**Kick-off: titanium sublimation pump head for CF40 ports**

Laboratories running ultra-high-vacuum chambers down to 1e-11 mbar need to bind reactive gases faster than their ion or turbo pumps remove them. We will offer a titanium sublimation pump head that bolts to a spare port.

**Port.** CF40 to ISO 3669: 70 mm flange, 12.7 mm thick, copper gasket, six M6 bolts. Everything on the vacuum side must pass a 34.8 mm bore. Port tubes run up to 130 mm from the flange face. Titanium must be released beyond that, and the head may reach in 225 mm at most. Bake jackets leave 50 mm behind the flange.

**Supply.** Our existing controller selects one of three titanium charges. It gives 48 A, 52 A at most, from 6 V, and its cables can lose 1.5 V. Its return side is earthed. The supply lug is M6, for 10 mm² cable; the return lug is M5. A firing lasts 1 to 2 minutes, 3 at most, and should release at least 1 mg of titanium a minute.

**Duty.**
- Repeated bakes at 350 °C.
- Helium leak below 1e-9 mbar l/s.
- Live metal at least 1 mm from earthed metal.
- A terminal must survive a 150 N sideways tug on its cable.
- The operator must be able to tell the terminals apart with the head mounted.

**Service.** A gloved technician renews all three charges in 15 minutes with one hand tool. One person holds the head while starting the bolts, so it stays under 750 g.

**Making it.** 300 a year. This is a premium product: tightness comes before cost, but we still have to earn on it. The maker is a small vacuum-hardware shop with a few skilled assemblers. It makes its own jigs and can pay for one or two small tools beyond them, no more.

**Design reasoning**

**Three circuits through a 34.8 mm bore**

The current and voltage are fixed, so I start with the titanium. A bare wire heated by its own current needs no separate heater. A hairpin brings both ends back to the supports and leaves the hot part free. With 106 mm of free wire, 2 mm thick, at about 1.57 µΩ·m hot, the resistance is 1.57 × 0.106 / 3.14 = 0.053 Ω. At 52 A that is 143 W from 6.7 cm² of surface. At an emissivity of 0.33 the middle settles near 1,570 °C, and at 48 A near 1,500 °C. The absolute temperature goes with diameter to the power −3/4. A 1.5 mm wire would therefore head for about 2,000 °C and melt, and a 2.5 mm wire would stay under 1,300 °C and give little vapour. So it is 2 mm. Unalloyed titanium melts at 1,668 °C and would sag this close to it, so I take titanium with 15% molybdenum, which keeps the wire stiff as the titanium leaves.

Each charge needs a feed and a return. Six insulated feedthroughs would be the clean electrical answer, but six 12.5 mm bores on a 22 mm circle stand 11 mm apart and run into each other. The controller's return is earthed, so three live rods stand on that circle around one return rod, which is joined to the flange. An M5 stud on the bolt circle, outside the seal, takes the return lug.

The circle cannot grow. The insulating bushes described below have 11.5 mm rims, which reach 16.75 mm from the centre. On a 24 mm circle they would reach 17.75 mm, against a port radius of 17.4 mm.

The rods are 6 mm 304L bright bar. A live rod and the return rod add about 9 mΩ, so a circuit takes 52 × 0.062 = 3.2 V. Rods of 10 mm would lower that, but they add about 280 g and break the mass limit.

**Keeping the ceramic whole**

Live current has to cross the vacuum wall through alumina. Stainless grows by about 10 millionths per kelvin more than alumina. If the ceramic were brazed straight into the flange, cooling by 800 K would leave a mismatch of 0.09 mm across 11.3 mm. I put a thin sleeve between them, in an iron-nickel-cobalt sealing alloy (Kovar) whose growth is close to the ceramic's. Its wall is 0.53 mm, so it yields to the ceramic. A cap with the same wall closes the other end, and a terminal stud passes through it into the live rod.

The sleeve runs through the flange and ends flush with the vacuum floor. The weld seam lies open there, and the fit gap behind it opens to air, so no gas is trapped. The braze is almost 24 mm from the weld. The stud's socket in the rod would trap gas as well, so it has a 1 mm vent.

I size the terminal for a 150 N tug at its tip. The 4.7 mm neck sees 150 × 12.6 / 10.2 = 185 MPa. The lug nut, at 2.5 Nm, pulls it with 2.5 / (0.2 × 0.006), about 2,100 N, or 120 MPa. The two don't add up, because a tight nut clamps the lug to the shoulder, where the tug has little leverage on the neck. The 4.46 mm tail behind the shoulder, if it took the whole moment, would see 150 × 14.5 / 8.7 = 250 MPa. The annealed alloy yields at about 280 MPa, so both hold. The ceramic's land sees 150 × 25.5 / 121 = 32 MPa, and the sleeve, where it leaves the flange, 150 × 40 / 56.8 = 106 MPa.

**Long rods that get warm**

The live rods stand about 180 mm out from their brazed ends, so they need spacing near the tips. A 1.2 mm plate, 34 mm across, is welded to the return rod 134 mm from the flange face. It also shades the feedthroughs from titanium. If it gripped the live rods, a warm rod beside cold ones would load the ceramics: 140 mm × 17e-6 × 150 K is about 0.35 mm of growth. Each rod therefore slides in a loose alumina bush with 0.6 mm of axial float.

Titanium film will coat the bushes and could bridge rod and plate. A 1.1 mm step holds each rim off the plate, so the underside of the rim stays shaded. The rim overhangs its step by 0.7 mm. Vapour from the next hairpin's hot wire, 13 mm aside and 18 mm up, then meets the step 0.7 × 18 / 13, about 1 mm, below the film on the rim, and the two films stay 1.2 mm apart. With an overhang of 0.5 mm they would come within 0.9 mm.

**Six screws for three hairpins**

Welded or crimped wires would rule out renewal by the user. Each long leg drops into a 2.2 mm socket in its rod's end, 7.5 mm deep. Half of the rod is cut away there over 6 mm, and an M3 screw in a collar presses the wire on the far wall. The collar is bored 0.75 mm off centre, which gives the thread 3 mm of metal.

A screw pointing straight outwards would reach 23 mm from the centre, and at 90° to that its head's edge still reaches 18 mm. Turned to 105°, it stays within 16 mm.

Three more collars stacked on the return rod would take 21 mm and need three hairpin lengths. One triangular clamp, 7 mm long, takes all three short legs in notches. At 0.4 Nm each screw gives 0.4 / (0.3 × 0.003), about 440 N, and the three forces balance on the rod. The bore has only about 0.02 mm of play, so with one screw slack the clamp bears on the rod and the other two still press. A shoulder 1 mm below stops a fully loose clamp; otherwise it would slide onto the live collars.

**Making 300 a year**

Flange, sleeves, caps, studs, rods and collars are turned. The whole knife edge is cut in one chucking, so that tool marks run round the seal. A 0.9 mm flat at its root gives the slim grooving tool room. The clamp is milled. The plate and the label ring are laser-cut. Insulators and bushes, 900 of each, are dry-pressed and fired, which uses up the two small tools; only the insulators' brazed lands and their shoulders are ground. The hairpins are bent round a pin at 2.4 wire diameters. Screws, earth stud, nut and label pins are bought.

Assembly runs in this order:
1. Stack stud, cap, insulator, sleeve and rod upright, furnace-braze them and leak-test.
2. Push the three feedthroughs in from the air side and weld the sleeve edges on the vacuum side.
3. Weld in the return rod, then the plate. Helium-test and clean.
4. Pin on the label ring; fit the earth stud and nut.
5. Slide on bushes, collars and clamp. Insert the hairpins and tighten the screws.

**Check against the memo**

- CF40 interface: 70 mm across, 12.7 mm thick, a knife edge for the copper gasket and six 6.7 mm holes on a 58.7 mm circle; met.
- 34.8 mm bore: met as drawn. The plate, and a bush pushed fully outwards, reach 34.0 mm. That leaves 0.4 mm a side, so the return rod must stand straight and each head needs a ring gauge. Each collar must also be set with its screw head inside the plate's outline; turned 30° outwards it would still clamp, but foul the bore.
- Release beyond 130 mm: met, bare wire starts at 146 mm. Reach 203 mm of 225: met.
- Behind the flange: 40 mm of 50, met.
- Three charges on the controller, with M6 and M5 lugs: met; the lug nuts come with the cables. 3.2 V of the 4.5 V available at 52 A, by calculation.
- 1 mg a minute: missed at 48 A. At 1,500 °C titanium gives off about 2.2 µg/cm² a second, so even a wire that hot from end to end releases only 2.2 × 6.7 × 60 = 880 µg. The controller must be set to 52 A; the release there is to be tested.
- 1e-11 mbar and the leak rate: to be tested, the leak on every head.
- 350 °C bake: the vacuum-side materials bear it. The sleeve welds have no relief groove, so each bake strains the sleeve's end by an estimated 0.4 to 0.75%. I expect several hundred bakes; to be tested. So is the label's dye.
- 1 mm to earth: met by calculation, with coated bushes too. The metal parts come closest at the bush, whose wall keeps 1.3 mm even with the rod pushed over. The live collars reach 16.3 mm from the centre, but they stand beyond the end of a 130 mm port tube. Every firing coats the bushes, but the titanium film on a rim keeps 1.1 mm from the plate, where a 0.7 mm step would miss by 0.3 mm.
- 150 N tug: to be tested. Neck, tail, sleeve and ceramic hold by calculation; the cap's 0.8 mm crown, the brazes and the sleeve's weld need a pull test.
- Telling terminals apart: met, by numbers and a top mark on the pinned ring. Print may not outlast the bakes, so the laser cuts them through the ring, the numbers as one, two and three bars.
- Renewal: six screws, one 2.5 mm key, once the head is off its port. The 15 minutes are to be timed.
- Mass: 540 g of 750, met.
- Small tools: met, with one press tool each for insulator and bush.
- Cost: not costed; parts, labour and scrap must be set against a selling price before release.

Some points stay open. The clamp screws are bare, because silver plating would evaporate so near the wire; they may bind and need solvent before loosening, which would break the one-tool renewal. A screw alloy that doesn't seize in 304L must be chosen and tried over bakes and firings. The screws hold by thread friction alone, so all six are rechecked after a change. A loose or dull lug heats its terminal and can crack the ceramic, so the instructions must call for a bright lug and 2.5 Nm on its nut.

design.py (build123d, millimetres) builds the pieces and their assembly, and ends with product, the parts list, where each made piece names the folder of its shop programs. Its other words: bodies: what moves as one, the first standing still; joins: how the copies of a body hold; joints: a tree, each at 0 in the pose drawn; after: joints that move first; stops: copies that meet at the end of a range; order: each copy with the way it comes from, and how far; show: about six seconds of the product at work; stands: false if it is held, hung or bolted down; mounted: what a wall, door or bench holds; comes_out: pulls right out; part_of: the larger machine; yearly: how many are made in a year; spec: the ratings, loads, sizes and flows of such a product; tolerances: datums, sizes and fits that matter, by piece.

FILE: design.py
"""Titanium sublimation pump head: three hairpin filaments, each fed through its own feedthrough, on a CF40 flange."""
from math import cos, radians, sin, tan

from build123d import *


# Sizes ending in _Z run along the rods from the flange's sealing face, positive into the vacuum.
# Angles start at the earth stud and run anticlockwise as seen from the filaments.

# Flange: mates with a CF40 port (ISO 3669) and its copper gasket
FLANGE_D, FLANGE_T, FLANGE_CHAMFER = 70, 12.7, 0.7
BOLTS, BOLT_CIRCLE, BOLT_HOLE, BOLT_START = 6, 58.7, 6.7, 30
RECESS_D, RECESS_DEPTH = 48.3, 1.2
KNIFE_D, KNIFE_DEPTH, KNIFE_FLANK, KNIFE_BACK = 41.9, 0.65, 20, 70
KNIFE_FOOT_D = KNIFE_D - 2 * (RECESS_DEPTH - KNIFE_DEPTH) / tan(radians(KNIFE_BACK))
ROOT_W, ROOT_R = 0.9, 0.2  # flat between flank and wall, well below the gasket
ROOT_DEPTH = KNIFE_DEPTH + ((RECESS_D - KNIFE_D) / 2 - ROOT_W) * tan(radians(KNIFE_FLANK))
FLOOR_D, FLOOR_STEP = 38.5, 0.3
FLOOR_DEPTH = RECESS_DEPTH + FLOOR_STEP
RIM_GROOVE_R, RIM_GROOVE_DEPTH = 0.75, 0.5
LEAK_ANGLE, LEAK_R, LEAK_DEPTH = 120, 1.5, 0.6
EDGE, LEAD_IN = 0.2, 0.3  # broken edges, and chamfers that start a close fit
EARTH_THREAD, EARTH_PITCH, EARTH_MOUTH, EARTH_L, EARTH_OUT = 5, 0.8, 5.6, 25, 15
NUT_FLATS, NUT_H = 8, 4

# Feedthroughs
WAYS, ROD_CIRCLE = 3, 22
JOINT_PLAY, LAND_PLAY = 0.04, 0.1  # on the diameter of brazed and welded spigots, and of the bare ceramic
SEAT_D, SLEEVE_OUT = 12.5, 14.5
SLEEVE_D = SEAT_D - JOINT_PLAY
SLEEVE_BORE = 11.4  # leaves the sleeve and the cap's skirt thin enough to yield to the ceramic
SLEEVE_L = FLANGE_T - FLOOR_DEPTH + SLEEVE_OUT  # ends flush with the floor, so that its weld seam lies open
INSULATOR_D, INSULATOR_L = 12.7, 7
INSULATOR_BORE, LAND_D, LAND_L = 7, SLEEVE_BORE - LAND_PLAY, 2  # bore and metallised lands
CAP_L, CAP_ROUND = 4, 1
CAP_CROWN, CAP_CORNER = 0.8, 0.5  # the crown bears 150 N across the terminal's tip
CAP_DEPTH = CAP_L - CAP_CROWN
SHOULDER_D, SHOULDER_L = 9.3, 1.5
TERMINAL_THREAD, TERMINAL_PITCH, TERMINAL_L, TERMINAL_CHAMFER = 6, 1, 13, 0.7  # takes an M6 cable lug, at 2.5 Nm
NECK_D, NECK_L, NECK_R = 4.7, 2, 0.4
NECK_RAMP = (TERMINAL_THREAD - NECK_D) / 2
SOCKET_D, SOCKET_DEPTH, VENT_D = 4.5, 12, 1  # the stud's vented socket in the live rod
TAIL_D, TAIL_L = SOCKET_D - JOINT_PLAY, 11
INSULATOR_Z = -FLANGE_T - SLEEVE_OUT
CAP_Z = INSULATOR_Z - INSULATOR_L

# Rods and their support
ROD_D, LIVE_TIP_Z, RETURN_TIP_Z = 6, 146, 158
LIVE_L = LIVE_TIP_Z - CAP_Z + CAP_DEPTH
RETURN_L = RETURN_TIP_Z + FLOOR_DEPTH
CENTRE_HOLE, SPIGOT_L = 5, 10.5
SPIGOT_D = CENTRE_HOLE - JOINT_PLAY
PLATE_D, PLATE_T, PLATE_Z = 34, 1.2, 134  # passes the 34.8 bore of a CF40 port
ROD_HOLE, BUSH_HOLE = 6.1, 9.6
BUSH_D, BUSH_BORE, BUSH_L, BUSH_RIM_D, BUSH_RIM_L = 9.1, 6.5, 8.5, 11.5, 1.1
BUSH_STEP_D, BUSH_STEP_L = 10.1, 1.1  # keeps the rim off the plate, and a band shaded from titanium

# Filaments and their clamps
WIRE_D, WIRE_HOLE = 2, 2.2
WIRE_LEAD_IN = 0.5  # countersinks that find a new filament's legs
FILAMENT_TIP_Z = 203
COLLAR_D, COLLAR_BORE, COLLAR_OFFSET, COLLAR_L, COLLAR_Z, COLLAR_TURN = 11, 6.5, 0.75, 7, 138, -105
CLAMP_D, CLAMP_FLAT, CLAMP_L, CLAMP_Z, CLAMP_TURN, NOTCH_W = 17, 6.5, 7, 150.5, -60, 2.4
# The clamp slides closely on the return rod: with one screw slack it bears on the rod, and the other two still press
CLAMP_BORE, CLAMP_PLAY, CLAMP_EDGE = 5.8, 0.02, 0.3
CLAMP_DROP = 1  # to a shoulder that keeps the loose clamp off the live rods
TIP_D, TIP_L = CLAMP_BORE - CLAMP_PLAY, RETURN_TIP_Z - CLAMP_Z + CLAMP_DROP
NOTCH_AT, NOTCH_MOUTH = (TIP_D + WIRE_D) / 2, NOTCH_W + 2 * WIRE_LEAD_IN
# Half of the rod is cut away under the collar, whose screw finds the wire from 1.5 mm and 30 degrees off
WINDOW_L = 6
WIRE_DEPTH = LIVE_TIP_Z - COLLAR_Z - (COLLAR_L - WINDOW_L) / 2  # the wire stands on the window's sill
WIRE_SHIFT = (WIRE_HOLE - WIRE_D) / 2  # the screw presses the wire on the far wall of its hole
COLLAR_SHIFT = (COLLAR_BORE - ROD_D) / 2  # and draws the collar against the back of the rod
LONG_LEG_AT = Vector(ROD_CIRCLE / 2, 0) - Vector(WIRE_SHIFT, 0).rotate(Axis.Z, COLLAR_TURN)
SHORT_LEG_AT = Vector(NOTCH_AT, 0).rotate(Axis.Z, CLAMP_TURN)
BEND_R = (SHORT_LEG_AT - LONG_LEG_AT).length / 2
BEND_Z = FILAMENT_TIP_Z - BEND_R - WIRE_D / 2
LEG_THROUGH = 0.5
LONG_LEG = BEND_Z - LIVE_TIP_Z + WIRE_DEPTH
SHORT_LEG = BEND_Z - CLAMP_Z + LEG_THROUGH
SCREW_D, SCREW_PITCH, SCREW_L, SCREW_HEAD_D, SCREW_HEAD_H, SCREW_KEY = 3, 0.5, 8, 5.5, 3, 2.5

# Label ring
LABEL_D, LABEL_BORE, LABEL_T, LABEL_HOLE = 46, 36, 0.8, 2
BAR_L, BAR_W, BAR_PITCH = 3, 1, 2  # the numbers I, II and III, cut through and legible either way up
TOP_MARK_R, TOP_ANGLE = 1.8, -BOLT_START
PIN_CIRCLE, PIN_ANGLES = 41, (90, 200, 300)  # uneven, so that the ring fits one way only
PIN_D, PIN_L, PIN_HEAD_D, PIN_HEAD_H = 1.6, 4, 2.8, 1
PIN_RIDGES_D, PIN_TIP, PIN_DEPTH = 1.7, 0.5, 4.5  # ridges 0.1 tight in a blind hole
PIN_SPOTS = [Vector(PIN_CIRCLE / 2, 0).rotate(Axis.Z, angle) for angle in PIN_ANGLES]

ON_BASE = (Align.CENTER, Align.CENTER, Align.MIN)
ON_TOP = (Align.CENTER, Align.CENTER, Align.MAX)


def circles(builder, diameter):
    """The round edges of one diameter, from the lowest up."""
    rounds = builder.edges().filter_by(GeomType.CIRCLE)
    return rounds.filter_by(lambda edge: abs(2 * edge.radius - diameter) < 0.01).sort_by(Axis.Z)


def make_flange():
    with BuildPart() as flange:
        Cylinder(FLANGE_D / 2, FLANGE_T, align=ON_TOP)
        chamfer(circles(flange, FLANGE_D), FLANGE_CHAMFER)
        with BuildSketch(Plane.XZ) as recess:  # gasket recess with its knife edge, and the rim groove
            Polygon((0, 0), (0, -FLOOR_DEPTH), (FLOOR_D / 2 - FLOOR_STEP, -FLOOR_DEPTH), (FLOOR_D / 2, -RECESS_DEPTH),
                    (KNIFE_FOOT_D / 2, -RECESS_DEPTH), (KNIFE_D / 2, -KNIFE_DEPTH), (RECESS_D / 2 - ROOT_W, -ROOT_DEPTH),
                    (RECESS_D / 2, -ROOT_DEPTH), (RECESS_D / 2, 0), align=None)
            fillet(recess.vertices().group_by(Axis.X)[-1].sort_by(Axis.Y)[0], ROOT_R)
            with Locations((FLANGE_D / 2 - RIM_GROOVE_DEPTH + RIM_GROOVE_R, -FLANGE_T / 2)):
                Circle(RIM_GROOVE_R)
        revolve(axis=Axis.Z, mode=Mode.SUBTRACT)
        with BuildSketch(Plane.YZ.rotated((0, 0, LEAK_ANGLE))):  # leak-test groove
            with Locations((0, LEAK_R - LEAK_DEPTH)):
                Circle(LEAK_R)
        extrude(amount=FLANGE_D, mode=Mode.SUBTRACT)
        with PolarLocations(BOLT_CIRCLE / 2, BOLTS, BOLT_START):
            Hole(BOLT_HOLE / 2)
        Hole(CENTRE_HOLE / 2)
        chamfer([*circles(flange, BOLT_HOLE), circles(flange, CENTRE_HOLE)[0]], EDGE)
        with Locations((BOLT_CIRCLE / 2, 0)):
            CounterSinkHole(EARTH_THREAD / 2, EARTH_MOUTH / 2, counter_sink_angle=90)
        with PolarLocations(ROD_CIRCLE / 2, WAYS):
            Hole(SEAT_D / 2)
        chamfer(circles(flange, SEAT_D)[:WAYS], LEAD_IN)
        with BuildSketch(Plane.XY.offset(-FLANGE_T)):
            with Locations(*PIN_SPOTS):
                Circle(PIN_D / 2)
        extrude(amount=PIN_DEPTH, mode=Mode.SUBTRACT)
    return flange.part


def make_sleeve():
    with BuildPart() as sleeve:
        Cylinder(SLEEVE_D / 2, SLEEVE_L, align=ON_BASE)
        Hole(SLEEVE_BORE / 2)
    return sleeve.part


def make_insulator(stock=0):
    """stock: what is left for grinding on the lands and their shoulders."""
    with BuildPart() as insulator:
        Cylinder(LAND_D / 2 + stock, INSULATOR_L + 2 * LAND_L)
        Hole(INSULATOR_BORE / 2)
        chamfer(circles(insulator, LAND_D + 2 * stock), EDGE + stock)
        with BuildSketch():
            Circle(INSULATOR_D / 2)
            Circle(INSULATOR_BORE / 2, mode=Mode.SUBTRACT)
        extrude(amount=INSULATOR_L / 2 + stock, both=True)
    return insulator.part


def make_cap():
    with BuildPart() as cap:
        Cylinder(SLEEVE_D / 2, CAP_L, align=ON_BASE)
        fillet(circles(cap, SLEEVE_D)[-1], CAP_ROUND)
        Cylinder(SLEEVE_BORE / 2, CAP_DEPTH, align=ON_BASE, mode=Mode.SUBTRACT)
        fillet(circles(cap, SLEEVE_BORE)[-1], CAP_CORNER)
        Hole(SOCKET_D / 2)
    return cap.part


def make_terminal_stud():
    with BuildPart() as stud:
        Cylinder(TAIL_D / 2, TAIL_L, align=ON_TOP)
        chamfer(circles(stud, TAIL_D)[0], LEAD_IN)
        Cylinder(SHOULDER_D / 2, SHOULDER_L, align=ON_BASE)
        Cylinder(NECK_D / 2, SHOULDER_L + NECK_L, align=ON_BASE)
        fillet(circles(stud, NECK_D)[0], NECK_R)
        with Locations((0, 0, SHOULDER_L + NECK_L)):
            Cone(NECK_D / 2, TERMINAL_THREAD / 2, NECK_RAMP, align=ON_TOP)
            Cylinder(TERMINAL_THREAD / 2, TERMINAL_L - NECK_L, align=ON_BASE)
        chamfer(circles(stud, TERMINAL_THREAD)[-1], TERMINAL_CHAMFER)
    return stud.part


def make_live_rod():
    with BuildPart() as rod:
        Cylinder(ROD_D / 2, LIVE_L, align=ON_BASE)
        chamfer(circles(rod, ROD_D), EDGE)
        Cylinder(SOCKET_D / 2, SOCKET_DEPTH, align=ON_BASE, mode=Mode.SUBTRACT)
        with Locations((0, 0, LIVE_L)):
            CounterSinkHole(WIRE_HOLE / 2, WIRE_HOLE / 2 + WIRE_LEAD_IN, WIRE_DEPTH, counter_sink_angle=90)
        with BuildSketch(Plane.YZ):
            with Locations((0, LIVE_L - WIRE_DEPTH + WINDOW_L / 2)):
                Rectangle(2 * ROD_D, WINDOW_L)
            with Locations((0, SOCKET_DEPTH - VENT_D)):
                Circle(VENT_D / 2)
        extrude(amount=ROD_D, mode=Mode.SUBTRACT)
    return rod.part


def make_return_rod():
    with BuildPart() as rod:
        Cylinder(ROD_D / 2, RETURN_L - TIP_L, align=ON_BASE)
        Cylinder(TIP_D / 2, RETURN_L, align=ON_BASE)
        chamfer(circles(rod, TIP_D)[-1], WIRE_LEAD_IN)
        Cylinder(SPIGOT_D / 2, SPIGOT_L, align=ON_TOP)
        chamfer(circles(rod, SPIGOT_D)[0], LEAD_IN)
    return rod.part


def make_support_plate():
    with BuildPart() as plate:
        Cylinder(PLATE_D / 2, PLATE_T, align=ON_BASE)
        Hole(ROD_HOLE / 2)
        with PolarLocations(ROD_CIRCLE / 2, WAYS):
            Hole(BUSH_HOLE / 2)
    return plate.part


def make_bush():
    with BuildPart() as bush:
        Cylinder(BUSH_RIM_D / 2, BUSH_RIM_L, align=ON_BASE)
        Cylinder(BUSH_STEP_D / 2, BUSH_RIM_L + BUSH_STEP_L, align=ON_BASE)
        Cylinder(BUSH_D / 2, BUSH_L, align=ON_BASE)
        Hole(BUSH_BORE / 2)
        chamfer([*circles(bush, BUSH_RIM_D), circles(bush, BUSH_D)[-1]], EDGE)
    return bush.part


def make_collar():
    with BuildPart() as collar:
        Cylinder(COLLAR_D / 2, COLLAR_L)
        chamfer(circles(collar, COLLAR_D), EDGE)
        with Locations((-COLLAR_OFFSET, 0)):  # off centre, so that the thick side takes the thread
            Hole(COLLAR_BORE / 2)
        with BuildSketch(Plane.YZ):
            Circle(SCREW_D / 2)
        extrude(amount=COLLAR_D, mode=Mode.SUBTRACT)
    return collar.part


def make_triangular_clamp():
    with BuildPart() as clamp:
        with BuildSketch():
            Circle(CLAMP_D / 2)
            RegularPolygon(CLAMP_FLAT, WAYS, major_radius=False, mode=Mode.INTERSECT)
        extrude(amount=CLAMP_L / 2, both=True)
        chamfer(clamp.edges().filter_by(Axis.Z, reverse=True), CLAMP_EDGE)
        with BuildSketch():
            Circle(CLAMP_BORE / 2)
            with PolarLocations(NOTCH_AT / 2, WAYS):
                SlotCenterToCenter(NOTCH_AT, NOTCH_W)
        extrude(amount=CLAMP_L / 2, both=True, mode=Mode.SUBTRACT)
        for face in (Plane.XY, Plane.XY.rotated((180, 0, 0))):  # it goes on either way up
            with Locations(face.offset(CLAMP_L / 2)), PolarLocations(NOTCH_AT, WAYS):
                Cone(0, NOTCH_MOUTH / 2, NOTCH_MOUTH / 2, align=ON_TOP, mode=Mode.SUBTRACT)
        with PolarLocations(CLAMP_D / 2, WAYS):
            Cylinder(SCREW_D / 2, CLAMP_D, rotation=(0, 90, 0), mode=Mode.SUBTRACT)
    return clamp.part


def make_filament():
    with BuildPart() as filament:
        with BuildLine(Plane.XZ):
            Line((0, -LONG_LEG), (0, 0))
            TangentArc((0, 0), (2 * BEND_R, 0), tangent=(0, 1))
            Line((2 * BEND_R, 0), (2 * BEND_R, -SHORT_LEG))
        with BuildSketch(Plane.XY.offset(-LONG_LEG)):
            Circle(WIRE_D / 2)
        sweep()
    return filament.part


def make_label_ring():
    with BuildPart() as ring:
        Cylinder(LABEL_D / 2, LABEL_T, align=ON_BASE)
        Hole(LABEL_BORE / 2)
        with Locations(*PIN_SPOTS):
            Hole(LABEL_HOLE / 2)
        with BuildSketch():  # each terminal's number beside it, and an arrowhead that points up
            for i in range(WAYS):
                with PolarLocations(PIN_CIRCLE / 2, 1, 360 / WAYS * i), GridLocations(BAR_PITCH, BAR_PITCH, 1, i + 1):
                    Rectangle(BAR_L, BAR_W)
            with PolarLocations(PIN_CIRCLE / 2, 1, TOP_ANGLE):
                RegularPolygon(TOP_MARK_R, 3)
        extrude(amount=LABEL_T, mode=Mode.SUBTRACT)
    return ring.part


def make_label_pin():
    with BuildPart() as pin:
        with BuildSketch(Plane.XZ):
            with BuildLine():
                TangentArc((0, PIN_HEAD_H), (PIN_HEAD_D / 2, 0), tangent=(1, 0))
                Polyline((PIN_HEAD_D / 2, 0), (0, 0), (0, PIN_HEAD_H))
            make_face()
        revolve(axis=Axis.Z)
        Cylinder(PIN_D / 2, PIN_L, align=ON_TOP)
        chamfer(circles(pin, PIN_D)[0], EDGE)
        with BuildSketch():  # one ridge for each rolled groove
            with PolarLocations(PIN_RIDGES_D / 2 - EDGE, 3):
                Circle(EDGE)
        extrude(amount=PIN_TIP - PIN_L)
    return pin.part


def make_clamp_screw():
    with BuildPart() as screw:
        Cylinder(SCREW_HEAD_D / 2, SCREW_HEAD_H, align=ON_BASE)
        Cylinder(SCREW_D / 2, SCREW_L, align=ON_TOP)
        chamfer([circles(screw, SCREW_HEAD_D)[-1], circles(screw, SCREW_D)[0]], SCREW_D / 10)
        with BuildSketch(Plane.XY.offset(SCREW_HEAD_H)):
            RegularPolygon(SCREW_KEY / 2, 6, major_radius=False)
        extrude(amount=-SCREW_HEAD_H / 2, mode=Mode.SUBTRACT)
    return screw.part


def make_earth_stud():
    with BuildPart() as stud:
        Cylinder(EARTH_THREAD / 2, EARTH_L, align=ON_TOP)
        chamfer(circles(stud, EARTH_THREAD), EARTH_THREAD / 10)
    return stud.part


def make_earth_nut():
    with BuildPart() as nut:
        corners = NUT_FLATS / cos(radians(30))
        Cylinder(corners / 2 + EDGE, NUT_H, align=ON_BASE)
        chamfer(nut.edges().filter_by(GeomType.CIRCLE), NUT_H / 5)
        with BuildSketch():
            RegularPolygon(corners / 2, 6, rotation=30)
        extrude(amount=NUT_H, mode=Mode.INTERSECT)
        Hole(EARTH_THREAD / 2)
    return nut.part


CENTRE = (0, 0, FLANGE_D / 2)
VACUUM, AIR = (0, 1, 0), (0, -1, 0)
HEAD = Plane(CENTRE, x_dir=(sin(radians(BOLT_START)), 0, cos(radians(BOLT_START))), z_dir=VACUUM).location
FLIP, SIDEWAYS = Rot(180, 0, 0), Rot(0, 90, 0)
SECTORS = [HEAD * Rot(0, 0, 360 / WAYS * i) for i in range(WAYS)]
RODS = [sector * Pos(ROD_CIRCLE / 2, 0) * Rot(0, 0, COLLAR_TURN) for sector in SECTORS]
HAIRPIN = Plane(LONG_LEG_AT + (0, 0, BEND_Z), x_dir=SHORT_LEG_AT - LONG_LEG_AT, z_dir=(0, 0, 1)).location
COLLAR = Pos(0, 0, COLLAR_Z + COLLAR_L / 2)
CLAMP = Pos(0, 0, CLAMP_Z + CLAMP_L / 2) * Rot(0, 0, CLAMP_TURN)
SCREW_ON_WIRE = Pos(WIRE_D / 2 + SCREW_L, 0) * SIDEWAYS
SCREWS = [rod * COLLAR * Pos(-WIRE_SHIFT, 0) * SCREW_ON_WIRE for rod in RODS]
SCREWS += [sector * CLAMP * Pos(NOTCH_AT, 0) * SCREW_ON_WIRE for sector in SECTORS]
EARTH = HEAD * Pos(BOLT_CIRCLE / 2, 0, -FLANGE_T) * FLIP
LABEL = HEAD * Pos(0, 0, -FLANGE_T - LABEL_T)

if __name__ == "__main__":
    sleeve, insulator, cap, terminal_stud = make_sleeve(), make_insulator(), make_cap(), make_terminal_stud()
    live_rod, bush, collar, filament = make_live_rod(), make_bush(), make_collar(), make_filament()
    clamp_screw, label_pin = make_clamp_screw(), make_label_pin()
    assembly = Compound(children=[
        HEAD * make_flange(),  # Flange-1
        *[rod * Pos(0, 0, INSULATOR_Z) * sleeve for rod in RODS],  # Sleeve
        *[rod * Pos(0, 0, INSULATOR_Z - INSULATOR_L / 2) * insulator for rod in RODS],  # Insulator
        *[rod * Pos(0, 0, CAP_Z) * FLIP * cap for rod in RODS],  # Cap
        *[rod * Pos(0, 0, CAP_Z - CAP_L) * FLIP * terminal_stud for rod in RODS],  # Terminal stud
        *[rod * Pos(0, 0, CAP_Z - CAP_DEPTH) * live_rod for rod in RODS],  # Live rod
        HEAD * Pos(0, 0, -FLOOR_DEPTH) * make_return_rod(),  # Return rod-1
        HEAD * Pos(0, 0, PLATE_Z) * make_support_plate(),  # Support plate-1
        *[rod * Pos(0, 0, COLLAR_Z) * FLIP * bush for rod in RODS],  # Bush
        *[rod * COLLAR * Pos(COLLAR_SHIFT + COLLAR_OFFSET, 0) * collar for rod in RODS],  # Collar
        HEAD * CLAMP * make_triangular_clamp(),  # Triangular clamp-1
        *[sector * HAIRPIN * filament for sector in SECTORS],  # Filament
        *[place * clamp_screw for place in SCREWS],  # Clamp screw
        LABEL * make_label_ring(),  # Label ring-1
        *[LABEL * Pos(spot) * FLIP * label_pin for spot in PIN_SPOTS],  # Label pin
        EARTH * Pos(0, 0, EARTH_OUT) * make_earth_stud(),  # Earth stud-1
        EARTH * make_earth_nut(),  # Earth nut-1
    ])

EACH = range(1, WAYS + 1)
SLACK, UNSCREW = 2 * 360, 12 * 360  # two turns of a screw free its wire, twelve take it out
DRAW, SLIDE_OFF = 45, 20  # travel that takes a filament clear of the head, and a clamp or bush off its rod
BUSH_FLOAT = COLLAR_Z - BUSH_RIM_L - BUSH_STEP_L - PLATE_Z - PLATE_T  # a rod grows 0.35 in a three-minute firing
STAINLESS, KOVAR, ALUMINA = "stainless steel 304L", "nickel alloy Kovar", "ceramic Al2O3"
ALUMINIUM = "aluminium 5052-H32"
TITANIUM = "titanium Ti-15Mo"  # the molybdenum keeps the wire whole and stiff as the titanium leaves it
FINE = "ISO 2768-fH"  # for the lengths that add up between flange and filament


def all_of(*names):
    return [f"{name}-{i}" for name in names for i in EACH]


def both_screws(filament, turn):
    """A filament's screw in its collar, and its screw in the triangular clamp."""
    return {f"screw {filament}": turn, f"screw {filament + WAYS}": turn}


def put(copies, way, travel):
    return {"put": copies, "from": way, "travel": travel}


def pull(name, copy, place, travel, after, holds_by, drop=0):
    """A piece that is drawn off along the rods."""
    return {"name": name, "type": "slide", "on": "head", "moves": copy, "at": place.position, "axis": VACUUM,
            "range": [-drop, travel], "comes_out": True, "after": after, "holds_by": holds_by}


def fit(diameter, z, size, **more):
    """The limits of a round face about its piece's axis."""
    return {"at": [diameter / 2, 0, z], "size": size, **more}


KNIFE_SIDES = [Vector(KNIFE_D / 2, 0, -KNIFE_DEPTH) + Vector(0.3, 0).rotate(Axis.Y, angle)
               for angle in (KNIFE_FLANK, 180 - KNIFE_BACK)]
CLAMPS = all_of("Collar") + WAYS * ["Triangular clamp-1"]
SCREW_NAMES = [f"Clamp screw-{i + 1}" for i in range(len(SCREWS))]
STRIPPED = {joint: value for i in EACH for joint, value in {**both_screws(i, UNSCREW), f"filament {i}": DRAW}.items()}

product = {
    "name": "Titanium sublimation pump head, CF40",
    "yearly": 300,
    "pieces": {
        "Flange": {"folder": "flange", "material": STAINLESS, "finish": "stainless steel",
                   "threads": [{"male": False, "d": EARTH_THREAD, "pitch": EARTH_PITCH,
                                "from": [BOLT_CIRCLE / 2, 0, -FLANGE_T], "to": [BOLT_CIRCLE / 2, 0, 0]}]},
        "Sleeve": {"folder": "sleeve", "material": KOVAR, "finish": "gold", "inside": "steel"},
        "Insulator": {"folder": "insulator", "material": ALUMINA, "finish": "white ceramic"},
        "Cap": {"folder": "cap", "material": KOVAR, "finish": "gold", "inside": "steel"},
        "Terminal stud": {"folder": "terminal_stud", "material": KOVAR, "finish": "gold"},
        "Live rod": {"folder": "live_rod", "material": STAINLESS, "finish": "stainless steel"},
        "Return rod": {"folder": "return_rod", "material": STAINLESS, "finish": "stainless steel"},
        "Support plate": {"folder": "support_plate", "material": STAINLESS, "finish": "stainless steel"},
        "Bush": {"folder": "bush", "material": ALUMINA, "finish": "#c9789f ceramic"},
        "Collar": {"folder": "collar", "material": STAINLESS, "finish": "stainless steel"},
        "Triangular clamp": {"folder": "triangular_clamp", "material": STAINLESS, "finish": "stainless steel"},
        "Filament": {"folder": "filament", "material": TITANIUM, "finish": "#5c5c60 titanium"},
        "Label ring": {"folder": "label_ring", "material": ALUMINIUM, "finish": "#74202f anodised aluminium"},
        "Label pin": {"bought": "grooved pin 1.6 x 4, round head, steel, ISO 8746", "material": "mild steel",
                      "finish": "brass", "grams": 0.1},
        "Clamp screw": {"bought": "ISO4762 M3x8 A4", "material": "stainless steel 316", "finish": "stainless steel"},
        "Earth stud": {"bought": "ROD M5x25", "material": "stainless steel 304", "finish": "stainless steel"},
        "Earth nut": {"bought": "hexagon nut M5, DIN 934", "material": "stainless steel 304",
                      "finish": "stainless steel", "grams": 1.1,
                      "threads": [{"male": False, "d": EARTH_THREAD, "pitch": EARTH_PITCH,
                                   "from": [0, 0, 0], "to": [0, 0, NUT_H]}]},
    },
    "joins": [
        # furnace brazes in silver-copper-palladium, which wets bare Kovar without cracking it, upright in a fixture
        # that centres the rod's tip within 0.2; filler between the rod's end and the cap is not counted
        *[[f"{a}-{i}", f"{b}-{i}", "braze"] for i in EACH for a, b in
          (("Sleeve", "Insulator"), ("Cap", "Insulator"), ("Terminal stud", "Cap"), ("Terminal stud", "Live rod"))],
        # laser welds from the vacuum side: each sleeve's edge in one turn, then the return rod from between the others;
        # a jig holds the sleeves flush within 0.1, the windows within 5 degrees and the plate's height within 0.1
        *[[copy, "Flange-1", "weld"] for copy in [*all_of("Sleeve"), "Return rod-1"]],
        ["Support plate-1", "Return rod-1", "weld"],
        *[[copy, "Flange-1", "press"] for copy in all_of("Label pin")],
    ],
    # Nothing is driven while it pumps; for service, screws, filaments, clamps and bushes come off.
    # At 0.4 Nm a screw presses its wire with 440 N. Each filament has two screws and the triangular clamp three,
    # of which holds_by names one; bushes, and collars without their screw, can also turn on their rod
    "bodies": {"head": ["Flange-1"], **{copy: [copy] for copy in [*CLAMPS, *SCREW_NAMES, *all_of("Filament", "Bush")]}},
    "joints": [
        *[pull(f"collar {i}", f"Collar-{i}", rod * COLLAR, SLIDE_OFF, {**STRIPPED, "clamp": SLIDE_OFF},
               [f"Clamp screw-{i}", f"Filament-{i}"]) for i, rod in enumerate(RODS, 1)],
        pull("clamp", "Triangular clamp-1", HEAD * CLAMP, SLIDE_OFF, STRIPPED,
             ["Clamp screw-4", "Filament-1"], CLAMP_DROP),
        *[pull(f"filament {i}", f"Filament-{i}", sector * HAIRPIN, DRAW, both_screws(i, SLACK),
               [f"Clamp screw-{i}", f"Filament-{i}"]) for i, sector in enumerate(SECTORS, 1)],
        *[{"name": f"bush {i}", "type": "slide", "on": "head", "moves": f"Bush-{i}", "at": (rod * COLLAR).position,
           "axis": VACUUM, "range": [-BUSH_FLOAT, SLIDE_OFF], "comes_out": True,
           "after": {**STRIPPED, "clamp": SLIDE_OFF, f"collar {i}": SLIDE_OFF}} for i, rod in enumerate(RODS, 1)],
        *[{"name": f"screw {i}", "type": "screw", "on": clamp, "moves": screw, "at": place.position,
           "axis": place.z_axis.direction, "pitch": SCREW_PITCH, "range": [0, UNSCREW], "comes_out": True}
          for i, (clamp, screw, place) in enumerate(zip(CLAMPS, SCREW_NAMES, SCREWS), 1)],
    ],
    "stops": [*[{"joint": f"filament {i}", "at": 0, "between": [f"Filament-{i}", f"Live rod-{i}"]} for i in EACH],
              {"joint": "clamp", "at": -CLAMP_DROP, "between": ["Triangular clamp-1", "Return rod-1"]},
              *[{"joint": f"bush {i}", "at": -BUSH_FLOAT, "between": [f"Bush-{i}", "Support plate-1"]} for i in EACH]],
    "order": [
        *[{"group": f"feedthrough-{i}", "steps": [
            {"put": [f"Terminal stud-{i}"]},
            put([f"Cap-{i}"], VACUUM, 15),
            put([f"Insulator-{i}"], VACUUM, 15),
            put([f"Sleeve-{i}"], VACUUM, 15),
            put([f"Live rod-{i}"], VACUUM, 45)]} for i in EACH],
        {"put": ["Flange-1"]},
        *[put([group], AIR, 170) for group in all_of("@feedthrough")],
        put(["Return rod-1"], VACUUM, 170),
        put(["Support plate-1"], VACUUM, 35),
        put(["Label ring-1"], AIR, 50),
        put(all_of("Label pin"), AIR, 50),
        put(["Earth stud-1"], AIR, 20),
        put(["Earth nut-1"], AIR, 25),
        put(all_of("Bush"), VACUUM, 35),
        put(all_of("Collar"), VACUUM, 30),
        put(["Triangular clamp-1"], VACUUM, 15),
        put(all_of("Filament"), VACUUM, 30),
        *[put([f"Clamp screw-{i}"], place.z_axis.direction, 12) for i, place in enumerate(SCREWS, 1)],
    ],
    "show": [
        {"move": both_screws(1, SLACK), "seconds": 1}, {"move": {"filament 1": DRAW}, "seconds": 1},
        {"move": {"filament 1": 0}, "seconds": 1}, {"move": both_screws(1, 0), "seconds": 1}, {"light": True, "seconds": 2.5}],
    # Bolts and gasket belong to the port; cables, lug nuts, fuse and timer to the controller
    "stands": False,
    "mounted": ["Flange-1"],
    "part_of": "ultra-high-vacuum chamber",
    "tolerances": {
        "Flange": {"general": "ISO 2768-mK",
                   "datums": [[-BOLT_CIRCLE / 2, 0, 0], [RECESS_D / 2, 0, -KNIFE_DEPTH]],
                   "features": [fit(RECESS_D, -KNIFE_DEPTH, "H9"),
                                # both sides of the knife edge: its tip circle within 0.08, no mark across the lay
                                *[{"at": side, "place": 0.03, "ra": 0.8} for side in KNIFE_SIDES],
                                {"at": [(ROD_CIRCLE + SEAT_D) / 2, 0, -FLANGE_T / 2], "size": "H7", "position": 0.1},
                                fit(CENTRE_HOLE, -FLANGE_T / 2, "H7", position=0.1),
                                *[{"at": spot + (0, 0, PIN_L / 2 - FLANGE_T), "size": "H11"} for spot in PIN_SPOTS]]},
        "Sleeve": {"general": FINE, "features": [fit(SLEEVE_BORE, LAND_L / 2, "H8"), fit(SLEEVE_D, SLEEVE_L / 2, "h8")]},
        "Cap": {"general": FINE,
                "features": [fit(SLEEVE_BORE, LAND_L / 2, "H8"), fit(SOCKET_D, CAP_L - CAP_CROWN / 2, "H8")]},
        "Insulator": {"features": [fit(LAND_D, side * (INSULATOR_L + LAND_L) / 2, "h8") for side in (1, -1)]},
        "Terminal stud": {"features": [fit(TAIL_D, -TAIL_L / 2, "h8")]},
        "Live rod": {"general": FINE, "features": [fit(SOCKET_D, SOCKET_DEPTH / 2, "H8")]},
        "Return rod": {"general": FINE,
                       "features": [fit(SPIGOT_D, -SPIGOT_L / 2, "h8"), fit(TIP_D, RETURN_L - TIP_L / 2, [0, 0.01])]},
        "Triangular clamp": {"features": [{"at": [-CLAMP_BORE / 2, 0, 0], "size": "H7"}]},
    },
    "spec": {
        "mates": [["Flange-1", "CF40 flange", CENTRE, VACUUM], ["Earth stud-1", "M5"],
                  *[[copy, "M6"] for copy in all_of("Terminal stud")]],
        "vacuum": ["Flange-1", "Return rod-1", *all_of("Sleeve", "Insulator", "Cap", "Terminal stud")],
        "mbar": 1e-11, "bake_c": 350, "range_c": [-196, 250], "celsius": [-196, 350],
        "loads": [
            *[{"in": copy, "bar": 1} for copy in ("Flange-1", "Sleeve-1", "Cap-1")],
            {"on": "Terminal stud-1", "newtons": 150, "way": [0, 0, -1],  # a tug on the supply cable
             "at": (RODS[0] * Pos(0, 0, CAP_Z - CAP_L - SHOULDER_L - TERMINAL_L)).position}],
        # one filament at a time: 53 milliohms hot and 9 in the rods take 3.2 V of the 6 V supply at 52 A
        "volts": 6, "amps": 52, "watts": 170,
        # only the middle of the chosen filament is so hot at 52 A (1500 at 48 A), and only for minutes
        "hot": {copy: 1570 for copy in all_of("Filament")},
        "size": [70, 256, 70], "grams": 540,
    },
}
